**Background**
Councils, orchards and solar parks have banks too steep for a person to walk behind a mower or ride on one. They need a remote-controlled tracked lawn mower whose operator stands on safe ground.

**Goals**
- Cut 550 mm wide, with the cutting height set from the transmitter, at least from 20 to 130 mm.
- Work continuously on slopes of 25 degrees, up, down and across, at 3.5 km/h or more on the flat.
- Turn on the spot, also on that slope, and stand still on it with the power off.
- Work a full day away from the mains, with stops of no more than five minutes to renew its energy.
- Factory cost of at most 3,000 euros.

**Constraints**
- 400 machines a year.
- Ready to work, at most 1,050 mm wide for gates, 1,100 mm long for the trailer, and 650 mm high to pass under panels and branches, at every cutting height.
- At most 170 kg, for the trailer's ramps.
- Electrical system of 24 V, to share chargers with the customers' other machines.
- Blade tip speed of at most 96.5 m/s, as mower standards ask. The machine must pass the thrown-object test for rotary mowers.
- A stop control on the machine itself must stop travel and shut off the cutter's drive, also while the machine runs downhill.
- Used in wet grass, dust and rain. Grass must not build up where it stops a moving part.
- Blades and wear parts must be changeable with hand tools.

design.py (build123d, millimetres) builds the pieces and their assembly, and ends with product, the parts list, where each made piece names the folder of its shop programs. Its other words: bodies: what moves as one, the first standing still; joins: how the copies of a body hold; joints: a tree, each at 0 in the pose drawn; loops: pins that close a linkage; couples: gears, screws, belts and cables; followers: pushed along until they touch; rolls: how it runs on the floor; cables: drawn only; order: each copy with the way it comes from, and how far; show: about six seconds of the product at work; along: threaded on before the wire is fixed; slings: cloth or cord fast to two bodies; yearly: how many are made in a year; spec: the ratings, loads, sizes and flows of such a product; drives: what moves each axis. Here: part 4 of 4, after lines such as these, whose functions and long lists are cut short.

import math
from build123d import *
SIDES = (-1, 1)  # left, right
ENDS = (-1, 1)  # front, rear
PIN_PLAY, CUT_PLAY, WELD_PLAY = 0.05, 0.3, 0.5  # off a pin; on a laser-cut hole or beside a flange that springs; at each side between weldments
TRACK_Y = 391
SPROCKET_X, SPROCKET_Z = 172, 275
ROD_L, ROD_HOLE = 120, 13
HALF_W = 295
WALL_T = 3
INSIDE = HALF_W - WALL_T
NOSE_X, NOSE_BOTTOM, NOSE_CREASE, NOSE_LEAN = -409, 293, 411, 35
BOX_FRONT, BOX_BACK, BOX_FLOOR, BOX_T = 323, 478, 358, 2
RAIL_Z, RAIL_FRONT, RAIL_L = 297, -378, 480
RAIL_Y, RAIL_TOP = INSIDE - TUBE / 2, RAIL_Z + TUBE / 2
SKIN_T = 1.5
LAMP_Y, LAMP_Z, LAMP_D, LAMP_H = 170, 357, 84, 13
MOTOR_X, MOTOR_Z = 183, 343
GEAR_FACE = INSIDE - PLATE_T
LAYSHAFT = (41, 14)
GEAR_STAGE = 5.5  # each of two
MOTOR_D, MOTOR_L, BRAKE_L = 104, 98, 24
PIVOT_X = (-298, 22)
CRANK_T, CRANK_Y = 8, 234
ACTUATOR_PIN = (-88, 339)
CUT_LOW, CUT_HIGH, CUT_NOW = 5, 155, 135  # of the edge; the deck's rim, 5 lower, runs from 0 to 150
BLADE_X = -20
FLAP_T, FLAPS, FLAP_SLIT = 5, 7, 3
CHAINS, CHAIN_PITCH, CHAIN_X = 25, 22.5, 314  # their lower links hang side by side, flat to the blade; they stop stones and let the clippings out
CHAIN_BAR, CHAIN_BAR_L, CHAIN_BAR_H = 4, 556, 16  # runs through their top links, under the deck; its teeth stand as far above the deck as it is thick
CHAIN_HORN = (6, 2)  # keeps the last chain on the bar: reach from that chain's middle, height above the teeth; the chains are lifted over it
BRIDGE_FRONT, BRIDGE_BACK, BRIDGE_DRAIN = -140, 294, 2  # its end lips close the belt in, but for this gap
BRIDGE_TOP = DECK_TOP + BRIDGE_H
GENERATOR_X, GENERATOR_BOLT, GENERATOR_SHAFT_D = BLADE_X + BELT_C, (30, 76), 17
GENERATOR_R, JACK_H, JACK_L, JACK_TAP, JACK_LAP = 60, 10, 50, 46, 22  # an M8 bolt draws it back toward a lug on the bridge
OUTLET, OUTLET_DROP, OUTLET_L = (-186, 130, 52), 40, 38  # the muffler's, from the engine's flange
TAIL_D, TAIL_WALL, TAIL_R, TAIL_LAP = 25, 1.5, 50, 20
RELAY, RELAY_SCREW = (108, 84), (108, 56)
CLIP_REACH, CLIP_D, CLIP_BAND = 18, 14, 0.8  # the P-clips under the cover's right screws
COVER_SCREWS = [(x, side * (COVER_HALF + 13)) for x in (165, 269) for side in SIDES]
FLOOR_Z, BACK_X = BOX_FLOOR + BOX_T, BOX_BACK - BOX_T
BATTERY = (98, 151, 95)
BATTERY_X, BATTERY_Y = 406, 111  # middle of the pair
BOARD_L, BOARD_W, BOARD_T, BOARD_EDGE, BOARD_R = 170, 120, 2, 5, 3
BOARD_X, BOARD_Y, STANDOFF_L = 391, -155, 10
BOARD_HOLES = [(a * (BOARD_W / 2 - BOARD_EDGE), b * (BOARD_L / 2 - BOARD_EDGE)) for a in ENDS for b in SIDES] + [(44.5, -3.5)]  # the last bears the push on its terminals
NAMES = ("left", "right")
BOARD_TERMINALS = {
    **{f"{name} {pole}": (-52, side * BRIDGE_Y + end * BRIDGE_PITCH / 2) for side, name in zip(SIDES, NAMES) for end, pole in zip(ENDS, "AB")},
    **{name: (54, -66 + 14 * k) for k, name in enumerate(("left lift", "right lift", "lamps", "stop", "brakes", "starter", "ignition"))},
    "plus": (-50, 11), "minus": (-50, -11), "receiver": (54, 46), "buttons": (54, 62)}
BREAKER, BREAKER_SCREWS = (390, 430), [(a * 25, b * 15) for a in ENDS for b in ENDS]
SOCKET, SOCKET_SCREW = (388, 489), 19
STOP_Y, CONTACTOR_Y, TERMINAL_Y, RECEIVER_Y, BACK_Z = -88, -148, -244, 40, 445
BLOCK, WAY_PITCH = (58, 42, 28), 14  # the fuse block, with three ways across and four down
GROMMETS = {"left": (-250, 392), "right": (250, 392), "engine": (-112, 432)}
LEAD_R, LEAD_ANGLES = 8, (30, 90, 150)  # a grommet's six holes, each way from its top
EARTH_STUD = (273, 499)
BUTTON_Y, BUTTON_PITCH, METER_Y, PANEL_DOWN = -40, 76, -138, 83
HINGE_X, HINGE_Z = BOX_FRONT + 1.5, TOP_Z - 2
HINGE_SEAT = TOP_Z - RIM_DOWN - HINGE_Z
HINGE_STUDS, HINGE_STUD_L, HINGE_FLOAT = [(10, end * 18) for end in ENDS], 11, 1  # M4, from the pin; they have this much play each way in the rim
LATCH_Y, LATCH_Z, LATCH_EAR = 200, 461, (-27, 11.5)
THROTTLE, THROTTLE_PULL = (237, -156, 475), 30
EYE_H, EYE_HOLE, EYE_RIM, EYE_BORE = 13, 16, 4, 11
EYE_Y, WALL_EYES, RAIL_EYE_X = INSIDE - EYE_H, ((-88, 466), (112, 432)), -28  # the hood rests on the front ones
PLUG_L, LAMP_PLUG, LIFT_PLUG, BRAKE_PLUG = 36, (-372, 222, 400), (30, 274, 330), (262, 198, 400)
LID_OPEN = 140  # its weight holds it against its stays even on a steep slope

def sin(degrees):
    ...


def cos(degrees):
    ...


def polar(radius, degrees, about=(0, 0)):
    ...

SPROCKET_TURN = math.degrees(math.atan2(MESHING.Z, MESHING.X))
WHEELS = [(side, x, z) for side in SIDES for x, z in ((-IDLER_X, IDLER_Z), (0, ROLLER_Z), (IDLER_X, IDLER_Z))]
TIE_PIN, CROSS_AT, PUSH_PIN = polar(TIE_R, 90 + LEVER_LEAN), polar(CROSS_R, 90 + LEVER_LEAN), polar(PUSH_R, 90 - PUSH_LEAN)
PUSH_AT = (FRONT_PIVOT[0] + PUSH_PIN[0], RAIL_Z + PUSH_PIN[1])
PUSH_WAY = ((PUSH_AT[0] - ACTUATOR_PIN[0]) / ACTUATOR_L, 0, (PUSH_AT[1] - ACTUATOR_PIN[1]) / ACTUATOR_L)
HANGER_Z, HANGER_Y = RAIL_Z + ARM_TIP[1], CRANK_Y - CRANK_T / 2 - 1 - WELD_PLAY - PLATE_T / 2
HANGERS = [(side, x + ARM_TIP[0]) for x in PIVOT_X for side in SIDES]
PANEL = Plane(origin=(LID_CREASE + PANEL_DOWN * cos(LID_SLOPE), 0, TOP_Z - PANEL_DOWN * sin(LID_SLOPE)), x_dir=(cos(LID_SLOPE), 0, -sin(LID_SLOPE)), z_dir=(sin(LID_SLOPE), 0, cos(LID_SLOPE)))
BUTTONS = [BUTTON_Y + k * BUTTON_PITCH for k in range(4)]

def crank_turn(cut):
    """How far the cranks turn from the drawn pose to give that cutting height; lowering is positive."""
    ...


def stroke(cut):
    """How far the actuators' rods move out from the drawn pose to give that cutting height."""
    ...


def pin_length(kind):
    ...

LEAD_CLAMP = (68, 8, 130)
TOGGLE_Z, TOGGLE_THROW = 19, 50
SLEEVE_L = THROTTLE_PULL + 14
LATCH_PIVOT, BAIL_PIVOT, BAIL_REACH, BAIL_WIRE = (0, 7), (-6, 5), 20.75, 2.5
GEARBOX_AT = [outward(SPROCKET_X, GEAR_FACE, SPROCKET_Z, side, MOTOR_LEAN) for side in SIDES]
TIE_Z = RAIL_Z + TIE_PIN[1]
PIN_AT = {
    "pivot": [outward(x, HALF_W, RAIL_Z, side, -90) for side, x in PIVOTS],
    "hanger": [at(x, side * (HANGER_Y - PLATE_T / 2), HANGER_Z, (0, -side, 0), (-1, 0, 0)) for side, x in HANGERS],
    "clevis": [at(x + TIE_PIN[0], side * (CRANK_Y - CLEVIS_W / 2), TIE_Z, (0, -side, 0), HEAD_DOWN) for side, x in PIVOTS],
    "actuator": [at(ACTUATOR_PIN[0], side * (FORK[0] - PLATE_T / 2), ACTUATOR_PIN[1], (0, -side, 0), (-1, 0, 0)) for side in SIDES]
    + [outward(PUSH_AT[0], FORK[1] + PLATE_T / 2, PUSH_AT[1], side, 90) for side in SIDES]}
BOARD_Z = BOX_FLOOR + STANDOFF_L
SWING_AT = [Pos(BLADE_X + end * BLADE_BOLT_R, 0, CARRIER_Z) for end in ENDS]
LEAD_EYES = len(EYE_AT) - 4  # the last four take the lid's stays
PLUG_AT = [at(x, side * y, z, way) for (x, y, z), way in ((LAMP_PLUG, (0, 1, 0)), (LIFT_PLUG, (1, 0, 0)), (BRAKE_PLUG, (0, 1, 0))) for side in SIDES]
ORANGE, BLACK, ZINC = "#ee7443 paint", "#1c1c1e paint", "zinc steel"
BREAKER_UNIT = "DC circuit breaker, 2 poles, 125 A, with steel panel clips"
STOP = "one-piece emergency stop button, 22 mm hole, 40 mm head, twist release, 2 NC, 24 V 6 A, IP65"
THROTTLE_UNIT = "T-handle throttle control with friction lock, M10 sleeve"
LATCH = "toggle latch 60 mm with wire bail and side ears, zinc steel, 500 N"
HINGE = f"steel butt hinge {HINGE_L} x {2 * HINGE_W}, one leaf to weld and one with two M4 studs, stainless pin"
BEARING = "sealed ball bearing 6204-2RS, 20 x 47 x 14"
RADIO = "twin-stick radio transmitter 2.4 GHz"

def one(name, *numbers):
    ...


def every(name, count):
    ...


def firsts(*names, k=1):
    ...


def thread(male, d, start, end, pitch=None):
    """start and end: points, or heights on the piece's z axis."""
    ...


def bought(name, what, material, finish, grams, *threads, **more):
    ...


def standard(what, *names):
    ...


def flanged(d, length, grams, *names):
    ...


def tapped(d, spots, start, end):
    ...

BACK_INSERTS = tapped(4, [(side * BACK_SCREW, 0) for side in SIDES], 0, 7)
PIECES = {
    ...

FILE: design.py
    **bought("Battery", "sealed lead-acid battery 12 V 12 Ah, 151 x 98 x 95", "ABS", "black plastic", 3700),
    **bought("Thermal pad", "two-part thermal gap filler, laid wet and cured under the board, 4 W/mK", "silicone", "grey rubber", 18),
    **bought("Battery pad", "self-adhesive EPDM foam pad 80 x 26 x 6", "foam", "black rubber", 1),
    **bought("Lid seal", "self-adhesive EPDM foam strip 9 x 6, 1400 long, mitred to a frame", "foam", "black rubber", 11),
    **bought("Breaker", BREAKER_UNIT, "PA6", "white plastic", 220, *tapped(4, BREAKER_SCREWS, 0, -7)), **bought("Breaker toggle", BREAKER_UNIT, "PA6", "#2f7fe0 plastic", 4),
    **bought("Charge socket", "charging socket 24 V 10 A, fused, with rain flap", "PA6", "black plastic", 25),
    **bought("Contactor", "DC contactor 150 A, coil 24 V 3 W", "PA6", "black plastic", 230, *BACK_INSERTS),
    **bought("Terminal block", "fuse block 150 A with plus and minus bars, an 80 A link fuse on the plus bar, and separate ways with a 40 A link fuse and a 3 A blade fuse",
             "PA6", "grey plastic", 160, *BACK_INSERTS),
    **bought("Receiver", "radio receiver 2.4 GHz, 6 channels, 5 V 0.3 W", "ABS", "black plastic", 22, *BACK_INSERTS, thread(True, 6, -2, -10, 0.75)),
    **bought("Aerial", "angled stub aerial 2.4 GHz", "TPE", "black plastic", 9, thread(False, 6, 0, 9, 0.75)),
    **bought("Stop button", STOP, "PA6", "yellow plastic", 30, thread(True, 22, 0, -13, 1)), **bought("Stop head", STOP, "PA6", "red plastic", 14),
    **bought("Stop nut", "panel nut M22 x 1", "PA6", "black plastic", 2, thread(False, 22, 0, 6, 1)),
    **bought("Push button", "flush metal push button, 16 mm hole, momentary, 24 V 3 A, IP65 with O-ring", "stainless steel", "stainless steel", 13, thread(True, 16, 0, -15, 1)),
    **bought("Button nut", "panel nut M16 x 1", "brass", "nickel", 2, thread(False, 16, 0, 3, 1)),
    **bought("Meter", "battery meter 24 V 0.2 W, snap-in, IP65 with a gasket under its bezel", "ABS", "#4a4a52 plastic", 30),
    **bought("Grommet", "push-fit membrane grommet for a 30 mm hole, 2 mm panel, pierced for four leads of 5 and two of 3", "rubber", "black rubber", 5, flexible=True),
    **bought("Engine grommet", "push-fit membrane grommet for a 30 mm hole, 2 mm panel, pierced for two leads of 6.5 and four of 5", "rubber", "black rubber", 5, flexible=True),
    **bought("Eye grommet", "push-fit rubber grommet for a 16 mm hole, bore 11, 3 mm panel", "rubber", "black rubber", 1, flexible=True),
    **bought("Throttle sleeve", THROTTLE_UNIT, "steel", ZINC, 14, thread(True, 10, 0, -14)), **bought("Throttle handle", THROTTLE_UNIT, "PA6", "#d8343c plastic", 30),
    **bought("Hinge base", HINGE, "steel", ORANGE, 19, *[thread(True, 4, (x, y, HINGE_SEAT - 1), (x, y, HINGE_SEAT - HINGE_STUD_L)) for x, y in HINGE_STUDS]),
    **bought("Hinge leaf", HINGE, "steel", ORANGE, 14), **bought("Hinge pin", HINGE, "stainless steel", "stainless steel", 3.3),
    **bought("Hinge washer", "sealing washer M4, 12 x 1.5, zinc steel with a bonded EPDM face", "steel", ZINC, 0.9),
    **bought("Latch base", LATCH, "steel", ZINC, 7), **bought("Latch lever", LATCH, "steel", ZINC, 9), **bought("Latch bail", LATCH, "steel", ZINC, 3),
    **bought("Latch catch", "weld-on catch for a toggle latch", "steel", ORANGE, 2),
    **bought("Transmitter", RADIO, "ABS", "#e9eaee plastic", 400, prop=True), **bought("Gimbal", RADIO, "ABS", "#55565c plastic", 30, prop=True),
    **bought("Radio knob", RADIO, "ABS", "#c8c9cf plastic", 2, prop=True), **bought("Radio screen", RADIO, "PC", "#8d8a70 plastic", 10, prop=True),
    **bought("Radio handle", RADIO, "steel", "chrome", 14, prop=True),

    **bought("Circlip", "bore circlip DIN 472 47 x 1.75, groove 49.5 x 1.85", "spring steel", "blackened steel", 6.5, flexible=True),
    **bought("Pivot bush", "flanged plain bush 14 x 16 x 12, flange 22, plastic", "acetal (POM)", "dark grey plastic", 1.1),
    **bought("Hanger bush", "flanged plain bush 12 x 14 x 9, flange 20, plastic", "acetal (POM)", "dark grey plastic", 0.8),
    **bought("Sprocket key", "parallel key DIN6885 A 6 x 6 x 32, steel C45", "steel C45", "steel", 8.7),
    **bought("Crankshaft key", "parallel key DIN6885 A 8 x 7 x 50, steel C45", "steel C45", "steel", 21),
    **bought("Generator key", "parallel key DIN6885 A 5 x 5 x 16, steel C45", "steel C45", "steel", 2.9),
    **bought("Sprocket washer", "hardened shaft end washer M8, 30 x 4, zinc steel", "steel", ZINC, 20),
    **bought("Pulley washer", "large or penny washer M6, 25 x 1.5, zinc steel", "steel", ZINC, 5.4),
    **flanged(5, 10, 4.2, "Strap screw", "Relay screw"), **flanged(6, 12, 7.5, "Hood screw", "Nose screw", "Cover screw", "Belt cover screw"), **flanged(6, 16, 8.2, "Pulley bolt"),
    **flanged(8, 16, 15.9, "Carrier bolt"), **flanged(8, 20, 17.1, "Bridge bolt", "Engine bolt"), **flanged(8, 25, 18.7, "Gearbox bolt", "Generator bolt"), **flanged(8, 40, 23.5, "Bar bolt"),
    **flanged(10, 30, 32.6, "Blade bolt"), **flanged(10, 40, 37.7, "Centre bolt"),
    **bought("Bearing inner ring", BEARING, "steel", "steel", 33), **bought("Bearing outer ring", BEARING, "steel", "steel", 73),
    **standard("ISO4017 M12x25", "Axle bolt"), **standard("ISO4017 M12x30", "Long axle bolt"), **standard(f"ISO4017 M12x{ROD_L}", "Tension bolt"),
    **standard("ISO7089 M12", "Axle washer"), **standard("ISO4035 M12", "Tension nut"), **standard("ISO4035 M10", "Lamp nut", "Throttle nut"),
    **standard("ISO4762 M8x25", "Sprocket screw"), **standard("ISO4032 M8", "Clevis nut"), **standard("ISO10511 M4", "Socket nut", "Hinge nut", "Earth nut"),
    **standard("ISO7040 M5", "Skirt nut"), **standard("ISO7040 M8", "Bridge nut", "Bar nut"), **standard("ISO7040 M10", "Blade nut"),
    **standard("ISO7045 M3x6", "Board screw"), **standard("ISO7045 M4x6", "Latch screw"), **standard("ISO7045 M4x8", "Breaker screw", "Back screw", "Spreader screw"),
    **standard("ISO7045 M4x12", "Socket screw"), **standard("ISO7045 M5x25", "Skirt screw"), **standard(f"ISO4017 M8x{JACK_L}", "Jack bolt"), **standard("STUD M4x12", "Earth stud"),
    **standard("CLINCH M4", "Latch nut"), **standard("CLINCH M5", "Strap nut", "Relay nut"), **standard("CLINCH M6", "Hood nut", "Nose nut", "Cover nut", "Belt cover nut"),
    **standard(f"STANDOFF M3x{STANDOFF_L}", "Standoff"),
    **standard("DIN6799 6", "Clevis clip", "Actuator clip"), **standard("DIN6799 9", "Hanger clip"), **standard("DIN6799 10", "Pivot clip"),
}

WHEEL_NAMES = [f"{name} {wheel}" for name in NAMES for wheel in ("front idler", "roller", "rear idler")]
WHEEL_COPIES = ["Idler-1", "Roller-1", "Idler-2", "Idler-3", "Roller-2", "Idler-4"]
WALLS, RIBS = firsts("Left wall", "Right wall"), (one("Wall rib", 1, 2, 3), one("Wall rib", 4, 5, 6))
LUGS = one("Tension lug", 1, 2, 3, 4), one("Tension lug", 5, 6, 7, 8)
ENGINE_COPIES = firsts("Engine block", "Engine shroud", "Fuel tank", "Air cleaner", "Muffler")
RADIO_COPIES = firsts("Transmitter", "Radio screen", "Radio handle") + every("Gimbal", 2) + every("Radio knob", 4)
EYE_ON = [wall for wall in WALLS for _ in WALL_EYES] + every("Rail", 2) + WALLS + 2 * one("Lid")
X, Y, Z = [1, 0, 0], [0, 1, 0], [0, 0, 1]

BODIES = {
    "frame": [],
    "front crank": [*every("Front crank", 2), "Cross tube-1", *every("Push cheek", 4), *every("Crank boss", 2), *every("Pivot bush", 4), *every("Hanger bush", 2),
                    *one("Actuator pin", 3, 4), *one("Actuator clip", 3, 4)],
    "deck": [*firsts("Deck", "Chain bar", "Engine bridge", "Jack lug", "Jack bolt", "Tail pipe", "Generator", "Generator cover", "V-belt", "Belt cover"), *ENGINE_COPIES, *RADIO_COPIES,
             *firsts("Backing strip", "Skirt", "Skirt strip"), *every("Belt cover nut", 6), *every("Belt cover screw", 6),
             *every("Hanger", 4), *every("Hanger pin", 4), *every("Hanger clip", 4), *every("Skirt screw", FLAPS), *every("Skirt nut", FLAPS), *every("Guard chain", CHAINS),
             *every("Bar spacer", 4), *every("Bar bolt", 4), *every("Bar nut", 4),
             *every("Bridge bolt", 6), *every("Bridge nut", 6), *every("Engine bolt", 4), *every("Generator bolt", 4), *every("Generator nut", 4),
             *every("Cover screw", 4), *every("Cover nut", 4), *every("Loom clip", 2), *firsts("Ignition relay", "Relay nut", "Relay screw")],
    "blade": [*firsts("Crankshaft", "Crankshaft key", "Engine pulley", "Blade hub", "Blade carrier", "Centre bolt"),
              *every("Carrier bolt", 2), *every("Blade bush", 2), *every("Blade bolt", 2), *every("Blade nut", 2)],
    **{f"swing blade {k}": one("Blade", k) for k in (1, 2)},
    "generator rotor": firsts("Generator rotor", "Generator key", "Generator pulley", "Pulley washer", "Pulley bolt"),
    "breaker toggle": one("Breaker toggle"), "stop head": one("Stop head"), "throttle": one("Throttle handle"),
    "lid": [*firsts("Lid", "Meter", "Lid seal"), *one("Cable eye", 9, 10), *every("Hinge leaf", 2), *every("Push button", 4), *every("Button nut", 4), *every("Latch catch", 2)],
    **{name: [wheel, *one("Bearing outer ring", 2 * k + 1, 2 * k + 2), *one("Circlip", 2 * k + 1, 2 * k + 2)] for k, (name, wheel) in enumerate(zip(WHEEL_NAMES, WHEEL_COPIES))},
}


def hinge(name, on, moves, point, axis, **more):
    return {"name": name, "type": "hinge", "on": on, "moves": moves, "at": list(point), "axis": axis, **more}


def put(copies, way=None, travel=40, **more):
    return {"put": copies if isinstance(copies, list) else [copies], **({"from": list(way), "travel": travel} if way else {}), **more}


def group(name, steps, way=None, travel=40, **more):
    """Builds the steps aside, then puts them in as one."""
    return [{"group": name, "steps": steps}, put("@" + name, way, travel, **more)]


def back(way):
    return [-v for v in way]


def clip_way(place):
    return back(tuple(Plane(place).x_dir))


LIFT = [crank_turn(CUT_HIGH), crank_turn(CUT_LOW)]
JOINTS = [
    hinge("front crank", "frame", "front crank", (PIVOT_X[0], 0, RAIL_Z), Y, range=LIFT),
    hinge("deck", "front crank", "deck", (HANGERS[0][1], 0, HANGER_Z), back(Y), range=LIFT),
    hinge("blade", "deck", "blade", (BLADE_X, 0, BRIDGE_TOP), back(Z)),
    # The speed holds each blade out; it swings back when it strikes a stone
    *[hinge(f"swing blade {k}", "blade", f"swing blade {k}", tuple(place.position), Z, holds_by="load") for k, place in enumerate(SWING_AT, 1)],
    hinge("generator", "deck", "generator rotor", (GENERATOR_X, 0, BRIDGE_TOP), back(Z)),
    hinge("lid", "frame", "lid", (HINGE_X, 0, HINGE_Z), back(Y), range=[0, LID_OPEN], holds_by="hand",
          after={f"{name} latch": 130 for name in NAMES}),
    hinge("breaker", "frame", "breaker toggle", (BREAKER[0], -INSIDE - TOGGLE_Z, BREAKER[1] - 5), back(X), range=[0, TOGGLE_THROW], holds_by=firsts("Breaker toggle", "Breaker")),
    {"name": "stop", "type": "slide", "on": "frame", "moves": "stop head", "at": [BOX_BACK, STOP_Y, BACK_Z], "axis": back(X), "range": [0, 5], "holds_by": firsts("Stop head", "Stop button")},
    {"name": "throttle", "type": "slide", "on": "frame", "moves": "throttle", "at": list(THROTTLE), "axis": Z, "range": [0, THROTTLE_PULL], "holds_by": firsts("Throttle handle", "Throttle sleeve")},
    # To tension a track, its idlers' axles slide 31 in and 11 out in their slots and are then bolted fast; that is no joint here
    *[hinge(name, "frame", name, (x, side * TRACK_Y, z), back(Y)) for name, (side, x, z) in zip(WHEEL_NAMES, WHEELS)],
]
LOOPS, DRIVES = [], [{"joint": "blade", "by": firsts("Engine block", "Crankshaft"), "rated": 12, "peak": 13, "speed": 3200 * 6}]
COUPLES = [{"follows": "generator", "drive": "blade", "between": firsts("Generator pulley", "Engine pulley"), "belt": "V-belt-1"}]
JOINS = [
    *[[wall, other, "weld"] for wall in WALLS for other in firsts("Rear member", "Box", "Box rim")], ["Box rim-1", "Box-1", "weld"],
    *[[copy, "Front member-1", "weld"] for copy in every("Nose bracket", 2)], *[[copy, "Nose-1", "press"] for copy in every("Nose nut", 2)],
    ["Jack lug-1", "Engine bridge-1", "weld"], ["Tail pipe-1", "Muffler-1", "weld"], *[[copy, "Deck-1", "press"] for copy in every("Belt cover nut", 6)],
    ["Throttle bracket-1", "Box-1", "weld"], *[["Bulkhead-1", other, "weld"] for other in firsts("Rear member", "Box")],
    *[["Hood top-1", other, "weld"] for other in firsts("Left shoulder", "Right shoulder", "Nose", "Big mesh") + every("Small mesh", 2)],
    *[[f"Hood nut-{k + 1}", "Nose-1" if k % 4 < 2 else f"{NAMES[k // 4].title()} shoulder-1", "press"] for k in range(8)],
    *[[copy, "Box-1", "press"] for copy in every("Standoff", len(BOARD_HOLES)) + every("Strap nut", 2) + every("Latch nut", 4) + one("Earth stud")],
    *[[copy, "Engine bridge-1", how] for copies, how in ((every("Generator nut", 4), "weld"), (every("Cover nut", 4) + one("Relay nut"), "press")) for copy in copies],
    *[[f"Cable eye-{k}", other, "weld"] for k, other in enumerate(EYE_ON, 1)], ["Lid seal-1", "Lid-1", "glue"], *[[copy, "Battery strap-1", "glue"] for copy in every("Battery pad", 2)],
    *[[copy, "Box-1", "snap"] for copy in every("Grommet", 2) + one("Engine grommet")], *[[f"Eye grommet-{k + 1}", f"Cable eye-{k + 1}", "snap"] for k in range(LEAD_EYES)],
    *[[copy, "Deck-1", "weld"] for copy in every("Hanger", 4) + every("Bar spacer", 4)], *[[copy, "Chain bar-1", "linked"] for copy in every("Guard chain", CHAINS)],
    *[[copy, "Cross tube-1", "weld"] for copy in every("Front crank", 2) + every("Push cheek", 4)],
    *[[copy, "Lid-1", "weld"] for copy in every("Hinge leaf", 2) + every("Latch catch", 2)], ["Meter-1", "Lid-1", "snap"],
    *[[f"Bearing outer ring-{k + 1}", WHEEL_COPIES[k // 2], "press"] for k in range(12)],
    *[[f"Pivot bush-{k + 1}", f"Crank boss-{k // 2 + 1}", "press"] for k in range(8)],
    *[[f"{part}-{k + 1}", crank, how] for k, crank in enumerate(every("Front crank", 2) + every("Rear crank", 2)) for part, how in (("Crank boss", "weld"), ("Hanger bush", "press"))],
    *[[f"Lid stay-{k}", copy, "linked"] for k in (1, 2) for copy in one("Cable eye", LEAD_EYES + k, LEAD_EYES + 2 + k)],
    ["Heat spreader-1", "Box-1", "glue"],  # bedded in heat-conducting silicone, which also seals its screws' holes
    ["Thermal pad-1", "Heat spreader-1", "glue"], ["Transmitter-1", "Generator cover-1", "rests"],
]
for k, (side, name) in enumerate(zip(SIDES, NAMES), 1):
    wall, gearbox, pair = WALLS[k - 1], GEARBOX_AT[k - 1], (2 * k - 1, 2 * k)
    BODIES |= {
        f"{name} sprocket": firsts("Output shaft", "Sprocket", "Sprocket key", "Sprocket washer", "Sprocket screw", k=k),
        f"{name} layshaft": one("Layshaft", k), f"{name} armature": one("Armature", k),
        f"{name} rear crank": [f"Rear crank-{k}", *firsts("Crank boss", "Hanger bush", k=k + 2), *one("Pivot bush", 2 * k + 3, 2 * k + 4)],
        f"{name} tie rod": [f"Tie rod-{k}", *[copy for n in (k, k + 2) for copy in firsts("Clevis", "Clevis nut", "Clevis pin", "Clevis clip", k=n)]],
        f"{name} actuator": firsts("Actuator housing", "Actuator motor", k=k), f"{name} actuator rod": one("Actuator rod", k),
        f"{name} latch": one("Latch lever", k), f"{name} bail": one("Latch bail", k)}
    JOINTS += [
        hinge(f"{name} sprocket", "frame", f"{name} sprocket", (SPROCKET_X, side * GEAR_FACE, SPROCKET_Z), back(Y)),
        hinge(f"{name} layshaft", "frame", f"{name} layshaft", tuple((gearbox * Pos(LAYSHAFT)).position), back(Y)),
        hinge(f"{name} armature", "frame", f"{name} armature", (MOTOR_X, side * GEAR_FACE, MOTOR_Z), back(Y)),
        hinge(f"{name} rear crank", "frame", f"{name} rear crank", (PIVOT_X[1], side * CRANK_Y, RAIL_Z), Y, range=LIFT),
        hinge(f"{name} tie rod", "front crank", f"{name} tie rod", (PIVOT_X[0] + TIE_PIN[0], side * CRANK_Y, TIE_Z), back(Y), range=LIFT),
        hinge(f"{name} actuator", "frame", f"{name} actuator", (ACTUATOR_PIN[0], side * RAIL_Y, ACTUATOR_PIN[1]), Y),
        {"name": f"{name} lift", "type": "slide", "on": f"{name} actuator", "moves": f"{name} actuator rod", "at": [PUSH_AT[0], side * RAIL_Y, PUSH_AT[1]],
         "axis": list(PUSH_WAY), "range": [stroke(CUT_LOW), stroke(CUT_HIGH)]},
        hinge(f"{name} latch", "frame", f"{name} latch", (BOX_BACK + LATCH_PIVOT[1], side * LATCH_Y, LATCH_Z + LATCH_PIVOT[0]), back(Y), range=[0, 130], holds_by="hand"),  # shut, the lid's seal holds it 2 past centre
        hinge(f"{name} bail", f"{name} latch", f"{name} bail", (BOX_BACK + BAIL_PIVOT[1], side * LATCH_Y, LATCH_Z + BAIL_PIVOT[0]), Y, range=[0, 170])]
    LOOPS += [
        {"between": ["deck", f"{name} rear crank"], "at": [HANGERS[2][1], side * CRANK_Y, HANGER_Z], "axis": Y},
        {"between": [f"{name} tie rod", f"{name} rear crank"], "at": [PIVOT_X[1] + TIE_PIN[0], side * CRANK_Y, TIE_Z], "axis": Y},
        {"between": [f"{name} actuator rod", "front crank"], "at": [PUSH_AT[0], side * RAIL_Y, PUSH_AT[1]], "axis": Y}]
    COUPLES += [
        {"follows": f"{name} layshaft", "drive": f"{name} sprocket", "ratio": -GEAR_STAGE, "between": firsts("Layshaft", "Output shaft", k=k), "unit": True},
        {"follows": f"{name} armature", "drive": f"{name} layshaft", "ratio": -GEAR_STAGE, "between": firsts("Armature", "Layshaft", k=k), "unit": True},
        *[{"follows": WHEEL_NAMES[n], "drive": f"{name} sprocket", "between": [WHEEL_COPIES[n], f"Sprocket-{k}"], "belt": f"Track-{k}"} for n in range(3 * k - 3, 3 * k)]]
    DRIVES += [
        {"joint": f"{name} sprocket", "by": firsts("Gear case", "Output shaft", k=k), "rated": 45, "peak": 100, "speed": 600, "brake": True},
        {"joint": f"{name} lift", "by": firsts("Actuator housing", "Actuator rod", k=k), "rated": 1500, "peak": 1800, "speed": 6, "brake": True}]  # its lead screw locks itself
    JOINS += [
        *[[wall, other, "weld"] for other in firsts("Rail", "Motor plate", "Track beam", k=k) + RIBS[k - 1]],
        *[[f"Rail-{k}", other, "weld"] for other in ["Front member-1", f"Motor plate-{k}", *one("Actuator lug", *pair)]],
        [f"Motor plate-{k}", "Rear member-1", "weld"], *[[f"Track beam-{k}", other, "weld"] for other in LUGS[k - 1] + RIBS[k - 1]],
        *[[f"Rail gusset-{k}", other, "weld"] for other in (wall, f"Rail-{k}")]]


def frame_steps():
    """The weldment, with its pressed-in fasteners."""
    steps = [put("Front member-1"), put(every("Nose bracket", 2), back(X))]
    for k, side in enumerate(SIDES, 1):
        steps += [put(f"Rail-{k}", (0, side, 0)), put(one("Actuator lug", 2 * k - 1, 2 * k), Z), put(f"Motor plate-{k}", X)]
    steps += [put("Rear member-1", X), put("Bulkhead-1", Z), put("Left wall-1", back(Y))]
    steps += group("box", [put("Box-1"), put(every("Standoff", len(BOARD_HOLES)), back(Z), 15), put(every("Strap nut", 2), back(Z), 10), put(every("Latch nut", 4), back(X), 10),
                           put("Earth stud-1", back(X), 15), put("Throttle bracket-1", back(X))], Y, 20)
    steps += [put("Right wall-1", Y), put(one("Cable eye", 1, 2, 7), Y, 30), put(one("Cable eye", 3, 4, 8), back(Y), 30), put(one("Cable eye", 5, 6), Z, 30),
              put("Box rim-1", Z), put(every("Rail gusset", 2), back(Z))]
    for k, side in enumerate(SIDES, 1):
        out = (0, side, 0)
        steps += [*group(f"beam {k}", [put(f"Track beam-{k}"), put(LUGS[k - 1][::2], out), put(LUGS[k - 1][1::2], back(out))], out, 80), put(RIBS[k - 1], Z, 20)]
    return steps


def running_gear_steps():
    steps, short, long = [], 0, 0
    for k, (side, x, _) in enumerate(WHEELS):
        out, inward, a, b = (0, side, 0), (0, -side, 0), 2 * k + 1, 2 * k + 2
        steps += group(WHEEL_NAMES[k], [
            put(WHEEL_COPIES[k]), put(f"Circlip-{a}", out, 15), put(firsts("Bearing outer ring", "Bearing inner ring", k=a), inward, 60), put(f"Spacer-{3 * k + 2}", inward),
            put(firsts("Bearing outer ring", "Bearing inner ring", k=b), inward), put(f"Circlip-{b}", inward, 15), put(f"Axle-{k + 1}", out, 80),
            put(f"Spacer-{3 * k + 1}", out, 20), put(f"Spacer-{3 * k + 3}", inward, 20)], back(Z), 140)
        for washer, way in ((a, out), (b, inward)):
            if x:
                long += 1
                away = (math.copysign(1, x), 0, 0)
                steps += group(f"tensioner {long}", [put(f"Tension angle-{long}"), put(f"Tension bolt-{long}", away, ROD_L + 5),
                                                     put(f"Tension nut-{3 * long - 2}", back(away), ROD_L), put(f"Tension nut-{3 * long - 1}", back(away), 50)], away, 45)
                steps += [put(f"Tension nut-{3 * long}", back(away), 35), put(f"Axle washer-{washer}", way, 10), put(f"Long axle bolt-{long}", way, 35)]
            else:
                short += 1
                steps += [put(f"Axle washer-{washer}", way, 10), put(f"Axle bolt-{short}", way, 30)]
    for k, side in enumerate(SIDES, 1):
        out, radial = (0, side, 0), (cos(SPROCKET_TURN), 0, sin(SPROCKET_TURN))
        unit = firsts("Gear case", "Travel motor", "Motor brake", "Armature", "Layshaft", "Output shaft", "Gearbox seal", k=k) + one("Gearbox bearing", 2 * k - 1, 2 * k)
        steps += [put(unit, back(out), 120), put(one("Gearbox bolt", *range(4 * k - 3, 4 * k + 1)), out, 30), put(f"Sprocket key-{k}", radial, 10),
                  put(f"Sprocket-{k}", out, 45), put(f"Sprocket washer-{k}", out, 10), put(f"Sprocket screw-{k}", out, 30)]
    return steps


def pinned(kind, k):
    """A pin and its clip."""
    place = PIN_AT[kind][k - 1]
    way = [list(Plane(place).z_dir * 80), [0, 0, 80]]
    first = put(f"{kind.title()} pin-{k}", path=way) if kind == "actuator" and k < 3 else put(f"{kind.title()} pin-{k}", tuple(Plane(place).z_dir), pin_length(kind) + 1)
    return [first, put(f"{kind.title()} clip-{k}", clip_way(place), 20)]


def bushed(k, side):
    """Once the crank is welded and coated."""
    out = (0, side, 0)
    return [put(f"Pivot bush-{2 * k - 1}", out, 15), put(f"Pivot bush-{2 * k}", back(out), 15), put(f"Hanger bush-{k}", back(out), 15)]


def lift_steps():
    front = [put("Cross tube-1")]
    for k, side in enumerate(SIDES, 1):
        out = (0, side, 0)
        front += [put(f"Front crank-{k}", out, 70), put(f"Crank boss-{k}", out), put(f"Push cheek-{2 * k - 1}", out), put(f"Push cheek-{2 * k}", out)]
    steps = group("front crank", [*front, *bushed(1, SIDES[0]), *bushed(2, SIDES[1])], Z, 150)
    for k, side in enumerate(SIDES, 1):
        steps += [*pinned("pivot", k), *group(f"rear crank {k}", [put(f"Rear crank-{k}"), put(f"Crank boss-{k + 2}", (0, side, 0)), *bushed(k + 2, side)], back(Z), 150), *pinned("pivot", k + 2)]
        rod = [put(f"Tie rod-{k}"), *[put(f"{part}-{n}", way) for n, way in ((k, back(X)), (k + 2, X)) for part in ("Clevis nut", "Clevis")]]
        steps += [{"group": f"tie rod {k}", "steps": rod}, put(f"@tie rod {k}", path=[[16, 0, 12], [0, 0, 80]]), *pinned("clevis", k), *pinned("clevis", k + 2)]
        steps += [put(firsts("Actuator housing", "Actuator motor", "Actuator rod", k=k), path=[[19, 0, 40], [0, -side * 80, 0], [0, 0, 120]]), *pinned("actuator", k), *pinned("actuator", k + 2)]
    return steps


def deck_steps():
    down = back(Z)
    generator = [put(firsts("Generator", "Generator rotor")), put("Generator key-1", X, 10), put("Generator pulley-1", down), put("Pulley washer-1", down), put("Pulley bolt-1", down)]
    engine = [put(ENGINE_COPIES + one("Crankshaft")), put("Tail pipe-1", (-cos(OUTLET_DROP), 0, -sin(OUTLET_DROP)), TAIL_LAP + 5)]
    power = [put("Engine bridge-1"), put("Jack lug-1", X), put(every("Generator nut", 4), down, 10), put(every("Cover nut", 4) + one("Relay nut"), down, 10),
             *group("engine", engine, Z, 90), put(every("Engine bolt", 4), down), put("Crankshaft key-1", X, 10), put("Engine pulley-1", down, 75),
             *group("generator", generator, Z, 60), put("V-belt-1", in_place="wound"), put("Jack bolt-1", X, JACK_L + 5), put(every("Generator bolt", 4), Z, 30),
             put("Ignition relay-1", Z, 20), put("Relay screw-1", Z, 15), put("Generator cover-1", Z, 180), put(every("Loom clip", 2), Z, 20), put(every("Cover screw", 4), Z, 20)]
    cutter = [put("Blade carrier-1"), put(every("Blade", 2), down), put(every("Blade bush", 2), down), put(every("Blade bolt", 2), down), put(every("Blade nut", 2), Z, 20)]
    deck = [put("Deck-1"), put(every("Hanger", 4), Z), put(every("Bar spacer", 4), down), put(every("Belt cover nut", 6), Z, 10)]
    deck += [*group("guard", [put("Chain bar-1"), put(every("Guard chain", CHAINS), path=[[0, 0, CHAIN_HORN[1] + CUT_PLAY], [0, CHAIN_BAR_L, 0]])], down, 90), put(every("Bar bolt", 4), X, 45), put(every("Bar nut", 4), back(X), 20)]
    deck += [*[put(copy, back(X)) for copy in firsts("Backing strip", "Skirt", "Skirt strip")], put(every("Skirt nut", FLAPS), down), put(every("Skirt screw", FLAPS), back(X))]
    deck += [*group("power unit", power, Z, 60), put(every("Bridge bolt", 6), down), put(every("Bridge nut", 6), Z, 20), put("Belt cover-1", down), put(every("Belt cover screw", 6), down, 15),
             put("Blade hub-1", down, 60), *group("cutter", cutter, down), put(every("Carrier bolt", 2), down), put("Centre bolt-1", down, 45)]
    return [*group("deck", deck, down, 450), *[step for k in range(1, 5) for step in pinned("hanger", k)]]


def box_steps():
    lid = [put("Lid-1"), *[put(firsts("Hinge leaf", "Hinge base", "Hinge pin", k=k), back(Z)) for k in (1, 2)],
           put(every("Latch catch", 2), X), put(one("Cable eye", 9, 10), back(Z)), put("Lid seal-1", back(Z)),
           put(every("Push button", 4), tuple(PANEL.z_dir)), put(every("Button nut", 4), tuple(-PANEL.z_dir)), put("Meter-1", tuple(PANEL.z_dir))]
    out, tilt = [0, 0, 200], {"at": [BOARD_X + BOARD_W / 2, 0, BOARD_Z], "axis": Y, "angle": 50}  # up through the rim's opening, which the board passes on edge
    strap, under_rim = [[0, 0, 115], [0, -20, 0], out], [[0, 0, -20], [45, 0, 0], out]
    return [put(every("Grommet", 2) + one("Engine grommet"), back(X), 10), put("Earth nut-1", path=[[45, 0, 0], [0, 0, 80]]),
            put(firsts("Breaker", "Breaker toggle"), path=[[0, 55, 0], out]), put(every("Breaker screw", 4), back(Y), 15),
            put("Charge socket-1", back(Y)), put(every("Socket screw", 2), back(Y), 15), put(every("Socket nut", 2), path=[[0, 30, 0], out]),
            put("Heat spreader-1", Z, 200), put(every("Spreader screw", 2), back(Z), 12), put("Thermal pad-1", Z, 200),
            put("Controller board-1", turn=tilt, path=[[-10, 0, 0], out]), put(one("Board screw", 1, 2), path=[[0, 0, 40], [30, 0, 0], out]), put(one("Board screw", 3, 4, 5), Z, 200),
            put(firsts("Terminal block", "Contactor", "Receiver"), path=[[-25, 0, 0], out]),
            put(every("Back screw", 6), X, 15), put("Aerial-1", X, 15),
            put(firsts("Stop button", "Stop head"), X, 50), put("Stop nut-1", back(X), 45),
            put("Battery-1", Z, 180), put("Battery-2", Z, 180), *group("strap", [put("Battery strap-1"), put(every("Battery pad", 2), back(Z), 30)], path=strap),
            put(every("Strap screw", 2), path=strap),
            put(firsts("Throttle sleeve", "Throttle handle"), Z, SLEEVE_L + 5), put("Throttle nut-1", back(Z), SLEEVE_L + 2),
            *group("lid", lid, Z, 60), put(every("Hinge washer", 4), path=under_rim), put(every("Hinge nut", 4), path=under_rim),  # with the lid swung open
            *[put(stay, in_place="tied") for stay in every("Lid stay", 2)],
            *[put(firsts("Latch base", "Latch lever", "Latch bail", k=k), path=[[0, 0, 3], [30, 0, 0]]) for k in (1, 2)], put(every("Latch screw", 4), X, 15)]


def hood_steps():
    hood = [put("Hood top-1"), put("Big mesh-1", back(Z)), put(every("Small mesh", 2), back(Z)), put("Left shoulder-1", back(Y)), put("Right shoulder-1", Y), put("Nose-1", back(X)),
            put(every("Nose nut", 2), Z, 10)]
    for k, side in enumerate(SIDES, 1):
        hood += [put(one("Hood nut", *range(4 * k - 3, 4 * k + 1)), (0, -side, 0), 10), put([f"Headlamp-{k}", *one("Lamp lens", *range(6 * k - 5, 6 * k + 1))], back(X)), put(f"Lamp nut-{k}", X, 20)]
    return [*group("hood", hood, Z, 250), put(every("Hood screw", 4), back(Y), 15), put(one("Hood screw", 5, 6, 7, 8), Y, 15), put(every("Nose screw", 2), back(Z), 15)]


def cable(d, *points, finish="black rubber"):
    """Points are (x, y, z) on the frame or (body, x, y, z)."""
    bodies, spots = [p[0] if len(p) == 4 else "frame" for p in points], [Vector(p[-3:]) for p in points]
    runs = [(b - a).normalized() for a, b in zip(spots, spots[1:])]
    ways = [(before + after).normalized() for before, after in zip(runs[:1] + runs, runs + runs[-1:])]
    return {"d": d, "finish": finish, "through": [[body, list(spot), list(way)] for body, spot, way in zip(bodies, spots, ways)]}


def plugged(d, *points, **more):
    """Two leads that meet in a plug, where a point stands twice."""
    k = next(k for k in range(1, len(points)) if points[k] == points[k - 1])
    return [cable(d, *points[:k], **more), cable(d, *points[k:], **more)]


def terminal(name, dx=0, dy=0):
    """The last two points of a lead that comes down onto the board."""
    x, y = BOARD_X + BOARD_TERMINALS[name][0] + dx, BOARD_Y + BOARD_TERMINALS[name][1] + dy
    return (x, y, BOARD_Z + 14), (x, y, BOARD_Z + BOARD_T)


def through(grommet_name, angle):
    """Out of the box, by the hole that far round the grommet from its top."""
    z, y = polar(LEAD_R, angle, GROMMETS[grommet_name][::-1])
    return (BOX_FRONT + 7, y, z), (BOX_FRONT - 4, y, z)


def way(name, reach=16):
    """The first two points of a lead that leaves the fuse block."""
    row, column = divmod(WAYS.index(name), 3)
    y, z = TERMINAL_Y + (column - 1) * WAY_PITCH, BACK_Z - (row - 1.5) * WAY_PITCH
    return (BACK_X - BLOCK[2], y, z), (BACK_X - BLOCK[2] - reach, y, z)


def on_deck(*points):
    return [("deck", *p) for p in points]


def sided(side, *points):
    return [(x, side * y, z) for x, y, z in points]


def threaded(hole, dy=0, dz=0, length=WALL_T + 8):
    """Forward through an eye or clip."""
    return [(hole[0] - end * length / 2, hole[1] + dy, hole[2] + dz) for end in ENDS]


def in_plug(plug, way):
    return [tuple(Vector(plug) + Vector(way) * k * (PLUG_L / 2 + 2)) for k in (-1, 0, 0, 1)]


def across(z):
    """From left to right in the box, between its front wall and the batteries."""
    return [(BOX_FRONT + 15, y, z) for y in (-30, -10, 180, 200)]


def conduit(side):
    """The lamp's lead hangs round the actuator, in the front window."""
    return sided(side, *threaded(FRONT_EYE), (-117, 282, 438), (-137, 296, 408), (-163, 298, 386), (-200, 298, 382), (-246, 297, 402), (-280, 287, 419), (-310, 274, 422), (-340, 264, 421))


def side_loom(side, name):
    """The leads to that side's brake, lamp and actuator."""
    brake, lamp, lift = IN_BOX[name]
    leads = plugged(5, *terminal("brakes", 3 * side)[::-1], *brake, *through(name, -90 * side),
                    *sided(side, (298, 241, 394), (272, 235, 398), *in_plug(BRAKE_PLUG, back(Y)), (250, 150, 400), (215, 137, 400), (MOTOR_X + 10, 136, MOTOR_Z + 41)))
    leads += plugged(5, *terminal("lamps", 3 * side)[::-1], *lamp, *through(name, 90 * side),
                     *sided(side, (285, 266, 397), (230, 280, 414), (160, 282, 429), *threaded(REAR_EYE, 0, 2), (85, 282, 448), (55, 283, 480), (0, 284, 490), (-52, 281, 475)), *conduit(side),
                     *sided(side, (-364, 256, 408), *in_plug(LAMP_PLUG, back(Y)), (-373, 182, 388), (-378, LAMP_Y + 1, LAMP_Z + 6), (NOSE_X + 14, LAMP_Y, LAMP_Z)))
    run = [(285, 258, 388), (230, 270, 410), (160, 277, 420), *threaded(REAR_EYE, 0, -2.5), (88, 278, 414), (78, 276, 375), (70, 274, 340),
           *in_plug(LIFT_PLUG, back(X)), *threaded((RAIL_EYE_X, RAIL_Y, RAIL_TOP + EYE_H)), (-58, RAIL_Y, 342), (-78, RAIL_Y, 374)]
    for end, beside in zip(ENDS, (-1.5, 1.5)):
        leads += plugged(3, *terminal(f"{name} lift", 0, 2.5 * end)[::-1], *[(x + beside, y, z + beside) for x, y, z in lift], *through(name, 150 * side * end),
                         *[(x, side * (y + beside), z) for x, y, z in run], (f"{name} actuator", ACTUATOR_PIN[0] - 15, side * (RAIL_Y + beside), ACTUATOR_PIN[1] + 46),
                         finish=RED if beside > 0 else "black rubber")
    return leads


def lid_loop(x, y):
    """Slack for the open lid: along the hinge to y, round and back, above the other leads."""
    return [(x, y + 48, 515), (x, y + 22, 514), (x, y, 492), (x, y + 22, 470)]


def engine_loom(dy, dz):
    """Down from the box into a loop that lies behind the bridge, under its draw bolt, and forward through the two clips."""
    clips = [point for x, y in COVER_SCREWS[::-1] if y > 0 for point in threaded((x, y + CLIP_REACH, CLIP_Z), dy, dz, 18)]
    loop = [(x + dy, y + dz * across, z + dz * up) for x, y, z, across, up in SLACK]
    return [*loop[:2], *on_deck(*loop[2:], (BRIDGE_BACK + 4 + dy, 124 + dy, 254 + dz), *clips)]


RED = "red rubber"
POST_X, POST_Z = BATTERY_X - 30, FLOOR_Z + BATTERY[2] + 6
POSTS = [BATTERY_Y + side * BATTERY[1] / 2 + end * 55 for side in SIDES for end in ENDS]
POLE_X, POLE_Y = (BREAKER[0] - 9, BREAKER[0] + 9), 26 - INSIDE
STUD_X, STUD_IN, STUD_OUT, STOP_X, MOTOR_TOP = BACK_X - 54, CONTACTOR_Y - 9, CONTACTOR_Y + 9, BOX_BACK - 42, MOTOR_Z + MOTOR_D / 2
WAYS = ["breaker", "socket", "battery plus", "coil in", "coil out", "generator plus", "starter in", "starter plus", "generator minus", "battery minus", "starter minus", "board minus"]
SLACK = [(307, -122, 400, 1, 0), (307, -130, 300, 1, 0), (308, -108, 244, 0.7, 0.7), (320, -55, 226, 0, 1), (320, 70, 226, 0, 1), (313, 110, 240, 0, 1)]
CLIP_Z, LOOM = BRIDGE_TOP + SKIN_T + CLIP_BAND + CLIP_D / 2, 2.6
FRONT_EYE, REAR_EYE = [(x, EYE_Y, z) for x, z in WALL_EYES]
STARTER_X, CLAMP_X, CLAMP_Z = BLADE_X + 81, GENERATOR_X + LEAD_CLAMP[0], BRIDGE_TOP + LEAD_CLAMP[2]
IN_BOX = {  # the ways of the brake's, the lamp's and the actuator's leads
    "left": ([(436, -174, 409), (405, -198, 416), (365, -232, 404), (346, -241, 393)], [(438, -212, 402), (422, -240, 397), (385, -242, 393), (352, -256, 392)],
             [(438, -236, 389), (405, -243, 382), (350, -249, 384)]),
    "right": ([(436, -156, 409), (405, -120, 416), (362, -72, 414), *across(411), (342, 234, 395)],
              [(436, -184, 410), (402, -140, 416), (362, -68, 398), *across(378), (346, 244, 388)],
              [(436, -202, 409), (400, -178, 414), (364, -92, 402), *across(387), (343, 240, 384)])}

# Rails
#   Battery, 24 V: two 12 V 12 Ah batteries in series, on the fuse block's bars by leads of 16 mm2. The generator (28 V, 71 A, 10 mm2) joins it
#     behind the 80 A link and the charging socket (10 A) behind its own fuse, so both charge with the main switch off, and neither can bypass it.
#   Main: through the breaker's first pole (125 A) to the contactor; its coil and the meter hang behind the 3 A fuse.
#   Switched: through the 150 A contactor to the controller, 57 A rated and 117 A at the peak, by 16 mm2; and to the starter, behind the 40 A link.
#   Safe, 3 A: from the controller's 5 A fuse through the breaker's second pole and the stop button's second contact, back to the controller.
#     It alone feeds the brakes, the ignition relay and the starter's solenoid, and enables the gate drivers. The button's first contact drops
#     the contactor. So button or breaker cuts the drives, drops the spring brakes and earths the spark, even while the motors are driven downhill.
#   12 V for the gate drivers and 5 V for microcontroller, receiver and buttons, 0.1 A each: made on the controller.
# Loads and inputs
#   Travel motors, 25 A rated and limited to 55 A each: a four-quadrant bridge with a shunt and a thermistor; two leads of 6 mm2 through the side's grommet.
#     Downhill they brake into the batteries; as these pass 29.5 V the controller slows the machine, until the windings take the energy.
#   Motor brakes, 0.6 A each: the brake switch; two-core 0.75 mm2 with a plug, beside the motor's leads.
#   Lift actuators, 1.7 A each, with their own limit switches: a driver each, limited to 2 A; two leads of 1.5 mm2 with a plug along each rail.
#   Headlamps, 0.25 A each: the lamp switch, behind the 5 A fuse; two-core 0.75 mm2 with a plug along each wall.
#   Starter, 30 A: two leads of 6 mm2 from the block. Its solenoid and the ignition relay: a switch and a two-core lead each.
#     These, in a conduit, and the generator's leads hang in loops that outlast the lift.
#   Receiver and four buttons: the controller's inputs. The buttons' leads and the meter's lie in loops that outlast the lid's swing.
#   There are no encoders. The board's firmware is left out
CABLES = [
    cable(8, (POST_X, POSTS[1], POST_Z), (POST_X, BATTERY_Y, POST_Z + 24), (POST_X, POSTS[2], POST_Z)),
    cable(8, (POST_X, POSTS[0], POST_Z), (POST_X, -50, 488), (380, -140, 488), (405, -210, 476), *way("battery plus")[::-1], finish=RED),
    cable(8, (POST_X, POSTS[3], POST_Z), (380, 215, 490), (390, 60, 496), (392, -140, 498), (388, -215, 482), (412, -246, 436), *way("battery minus")[::-1]),
    cable(8, *way("breaker"), (412, -252, 492), (390, -256, 503), (POLE_X[0], POLE_Y + 1, 484), (POLE_X[0], POLE_Y, BREAKER[1] + 40), finish=RED),

    cable(8, (POLE_X[0], POLE_Y, BREAKER[1] - 40), (377, POLE_Y - 2, 372), (361, -272, 369), (351, -272, 390), (354, -262, 428), (372, -222, 452), (400, -170, 449), (STUD_X, STUD_IN, BACK_Z), finish=RED),
    cable(8, (STUD_X, STUD_OUT, BACK_Z), (395, -139, 444), (360, -142, 424), (344, -144, 402), *terminal("plus"), finish=RED),
    cable(8, *way("board minus"), (410, -222, 424), (380, -198, 422), (350, -172, 408), *terminal("minus")),
    cable(3, *way("board minus", 10), (425, -200, 470), (400, -60, 478), (345, 0, 480), (340, 230, 494), (340, EARTH_STUD[0] - 8, EARTH_STUD[1]), (BOX_FRONT + 12, *EARTH_STUD)),
    cable(6, (SOCKET[0], 24 - HALF_W, SOCKET[1]), (SOCKET[0] + 2, -252, SOCKET[1]), (410, -240, 482), *way("socket")[::-1]),
    cable(3, (STUD_X, STUD_IN, BACK_Z), (412, -175, 456), (416, -240, 460), *way("coil in")[::-1], finish=RED),
    cable(5, (STUD_X, STUD_OUT, BACK_Z), (406, -150, 436), (408, -228, 446), *way("starter in")[::-1], finish=RED),
    cable(5, *way("coil out"), (418, -222, 470), (420, -140, 476), (410, -102, 457), (418, STOP_Y - 4, BACK_Z + 4), (STOP_X, STOP_Y - 4, BACK_Z + 4)),
    cable(5, (STOP_X, STOP_Y - 4, BACK_Z - 4), (420, STOP_Y - 4, BACK_Z - 10), (422, -102, 418), (444, -116, 421), (450, CONTACTOR_Y + 17, BACK_Z - 8)),
    cable(3, *terminal("stop", 0, -2.5)[::-1], (442, -205, 404), (428, -252, 392), (412, -258, 376), (POLE_X[1] + 2, POLE_Y + 2, 376), (POLE_X[1], POLE_Y, BREAKER[1] - 40), finish=RED),
    cable(3, (POLE_X[1], POLE_Y, BREAKER[1] + 40), (POLE_X[1] + 2, POLE_Y + 4, 482), (408, -232, 490), (408, -120, 482), (408, -86, 462), (420, STOP_Y + 4, BACK_Z + 4),
          (STOP_X, STOP_Y + 4, BACK_Z + 4), finish=RED),
    cable(3, (STOP_X, STOP_Y + 4, BACK_Z - 4), (422, STOP_Y + 4, BACK_Z - 8), (422, -96, 414), (436, -160, 402), *terminal("stop", 0, 2.5), finish=RED),
    cable(3, (BACK_X - 15, RECEIVER_Y + 18, BACK_Z), (459, RECEIVER_Y + 20, 466), (452, 20, 472), (452, -40, 464), (452, -66, 425), *terminal("receiver")),
    cable(4, ("lid", *(PANEL.location * Pos(0, METER_Y, -20)).position), ("lid", 405, METER_Y - 9, 496), ("lid", 392, METER_Y - 20, 507), ("lid", 370, METER_Y - 31, 514), *lid_loop(350, -240),
          (360, -188, 468), (382, -190, 465), (397, -214, 461), (414, -238, 456), *way("coil out", 10)[::-1]),
    *[cable(3, ("lid", *(PANEL.location * Pos(0, y, -26)).position), ("lid", 406, y - 8, 492), ("lid", 397, y - 18, 506), ("lid", 382, y - 28, 513),
            *[("lid", 366 - 4 * k, v, 514) for v in range(y - 48, -80, -30)], *lid_loop(366 - 4 * k, -156),
            (370 - 4 * k, -88, 467 - k), (387 - k, -72, 452 - 4 * k), (428, -72, 420 - 3 * k), *terminal("buttons", 0, 3 * k - 4.5)) for k, y in enumerate(BUTTONS)],

    *[cable(5, *terminal(f"left {pole}")[::-1], (344 + 4 * k, -228 + 16 * k, 404 + 5 * k), (345, -247 + 4 * end, 401 + 2 * k), *through("left", 30 * end), (290, -244 + 3 * end, 404), (235, -228 + 3 * end, 425),
            (198, -200 + 4 * end, 420), (MOTOR_X, -190 + 4 * end, MOTOR_TOP), finish=RED if k else "black rubber") for k, (pole, end) in enumerate(zip("AB", ENDS))],
    *[cable(5, *terminal(f"right {pole}")[::-1], (338, -98 + 28 * k, 404 - 6 * k), *across(404 - 6 * k), (343, 236 + 4 * end, 400), *through("right", 30 * end),
            (300, 250 + 3 * end, 415), (288, 252 + 3 * end, 450), (251, 255 + 3 * end, 464), (215, 252 + 3 * end, 456), (196, 240 + 3 * end, 426), (MOTOR_X + 4, 228 + 3 * end, MOTOR_TOP)) for k, (pole, end) in enumerate(zip("AB", ENDS))],
    *[lead for side, name in zip(SIDES, NAMES) for lead in side_loom(side, name)],

    *[cable(6.5, *way(f"generator {pole}"), (385, -190, 440 + 4 * end), (352, -120 + 4 * end, 440), *through("engine", 30 * end),
            (296, -108 + 4 * end, 420), (294, -110 + 4 * end, 350), *on_deck((300, -90 + 4 * end, 296 + 4 * end), (302, -45 + 4 * end, 284 + 4 * end), (296, -8 + 7 * end, 318),
            *[(CLAMP_X, end * LEAD_CLAMP[1], CLAMP_Z + dz) for dz in (-12, 0, 8, 20)], (CLAMP_X - 12, 12 * end, 428), (GENERATOR_X + 34, 16 * end, 440), (GENERATOR_X + 20, 16 * end, BRIDGE_TOP + 172)),
            finish=RED if end > 0 else "black rubber") for end, pole in zip(ENDS, ("minus", "plus"))],
    *[cable(5, *way(f"starter {pole}"), (380, -200, 431 + 3 * end), (352, -120 + 8 * end, 432), *through("engine", 90 * end), *engine_loom(end * LOOM, LOOM),
            *on_deck((128, 124 + 3 * end, 268), (98, 112 + 3 * end, 306 + 6 * end), (STARTER_X, 100, 322 + 8 * end)), finish=RED if end > 0 else "black rubber") for end, pole in zip(ENDS, ("minus", "plus"))],
    cable(5, *terminal("starter")[::-1], (436, -146, 408), (405, -128, 420), (360, -117, 424), *through("engine", -150), *engine_loom(LOOM, -LOOM),
          *on_deck((122, 128, 260), (90, 112, 290), (STARTER_X, 100, 300))),
    cable(5, *terminal("ignition")[::-1], (436, -132, 408), (405, -112, 421), (360, -108, 424), *through("engine", 150), *engine_loom(-LOOM, -LOOM),
          *on_deck((130, 122, 256), (RELAY[0] + 4, 114, 260), (RELAY[0], RELAY[1] + 18, 261))),
    cable(CLIP_D, *engine_loom(0, 0)),  # corrugated conduit over these four
    cable(5, *on_deck((*RELAY, BRIDGE_TOP + 28), (RELAY[0] - 4, RELAY[1] - 6, 302), (80, 52, 325), (56, 40, 330))),  # to the spark's earthing lead
    *[cable(10, *conduit(side)) for side in SIDES],  # corrugated conduit over the lamp leads
    cable(5, (*THROTTLE[:2], THROTTLE[2] - SLEEVE_L), (228, -158, 411), (198, -164, 404), (150, -180, 425), (90, -200, 465), (25, -208, 450), (5, -205, 390),
          *on_deck((15, -185, 335), (-5, -150, 305), (-50, -110, 312), (-95, -88, 326), (BLADE_X - 120, -83, BRIDGE_TOP + 82))),  # the throttle's Bowden cable
]

product = {
    "name": "Remote-controlled tracked slope mower, 550 mm",
    "yearly": 400,
    "pieces": PIECES,
    "bodies": BODIES,
    "joins": JOINS,
    "joints": JOINTS,
    "slings": [[stay, "frame", "lid"] for stay in every("Lid stay", 2)],
    "loops": LOOPS,
    "couples": COUPLES,
    "followers": [{"joint": f"{name} bail", "between": [f"Latch bail-{k}", f"Latch catch-{k}", "Box-1"], "toward": -1} for k, name in enumerate(NAMES, 1)],
    "drives": DRIVES,
    "rolls": {"along": back(X), "wheels": [list(pair) for pair in zip(WHEEL_NAMES, WHEEL_COPIES)], "driven_by": "left front idler"},  # the wheels run on the tracks, which the sprockets drive
    "cables": CABLES,
    "order": [*frame_steps(), *running_gear_steps(), *lift_steps(), *deck_steps(), *[put(track, in_place="wound") for track in every("Track", 2)],
              *box_steps(), put(every("Eye grommet", LEAD_EYES), X, 10), put(every("Lead plug", len(PLUG_AT)), Z, 220), *hood_steps(), put(RADIO_COPIES, Z, 100)],
    "show": [
        {"move": {"left lift": stroke(50), "blade": 1440}, "seconds": 1.5},
        {"move": {"left sprocket": 360, "right sprocket": 360, "blade": 4320}, "seconds": 2, "steady": True},
        {"move": {"left sprocket": 540, "right sprocket": 180, "blade": 5760}, "seconds": 1, "steady": True},
        {"move": {"left lift": 0, "blade": 7200}, "seconds": 1.5},
        {"light": True, "seconds": 0.5}],
    "spec": {"size": [940, 930, 545], "grams": 150000, "volts": 24},
}
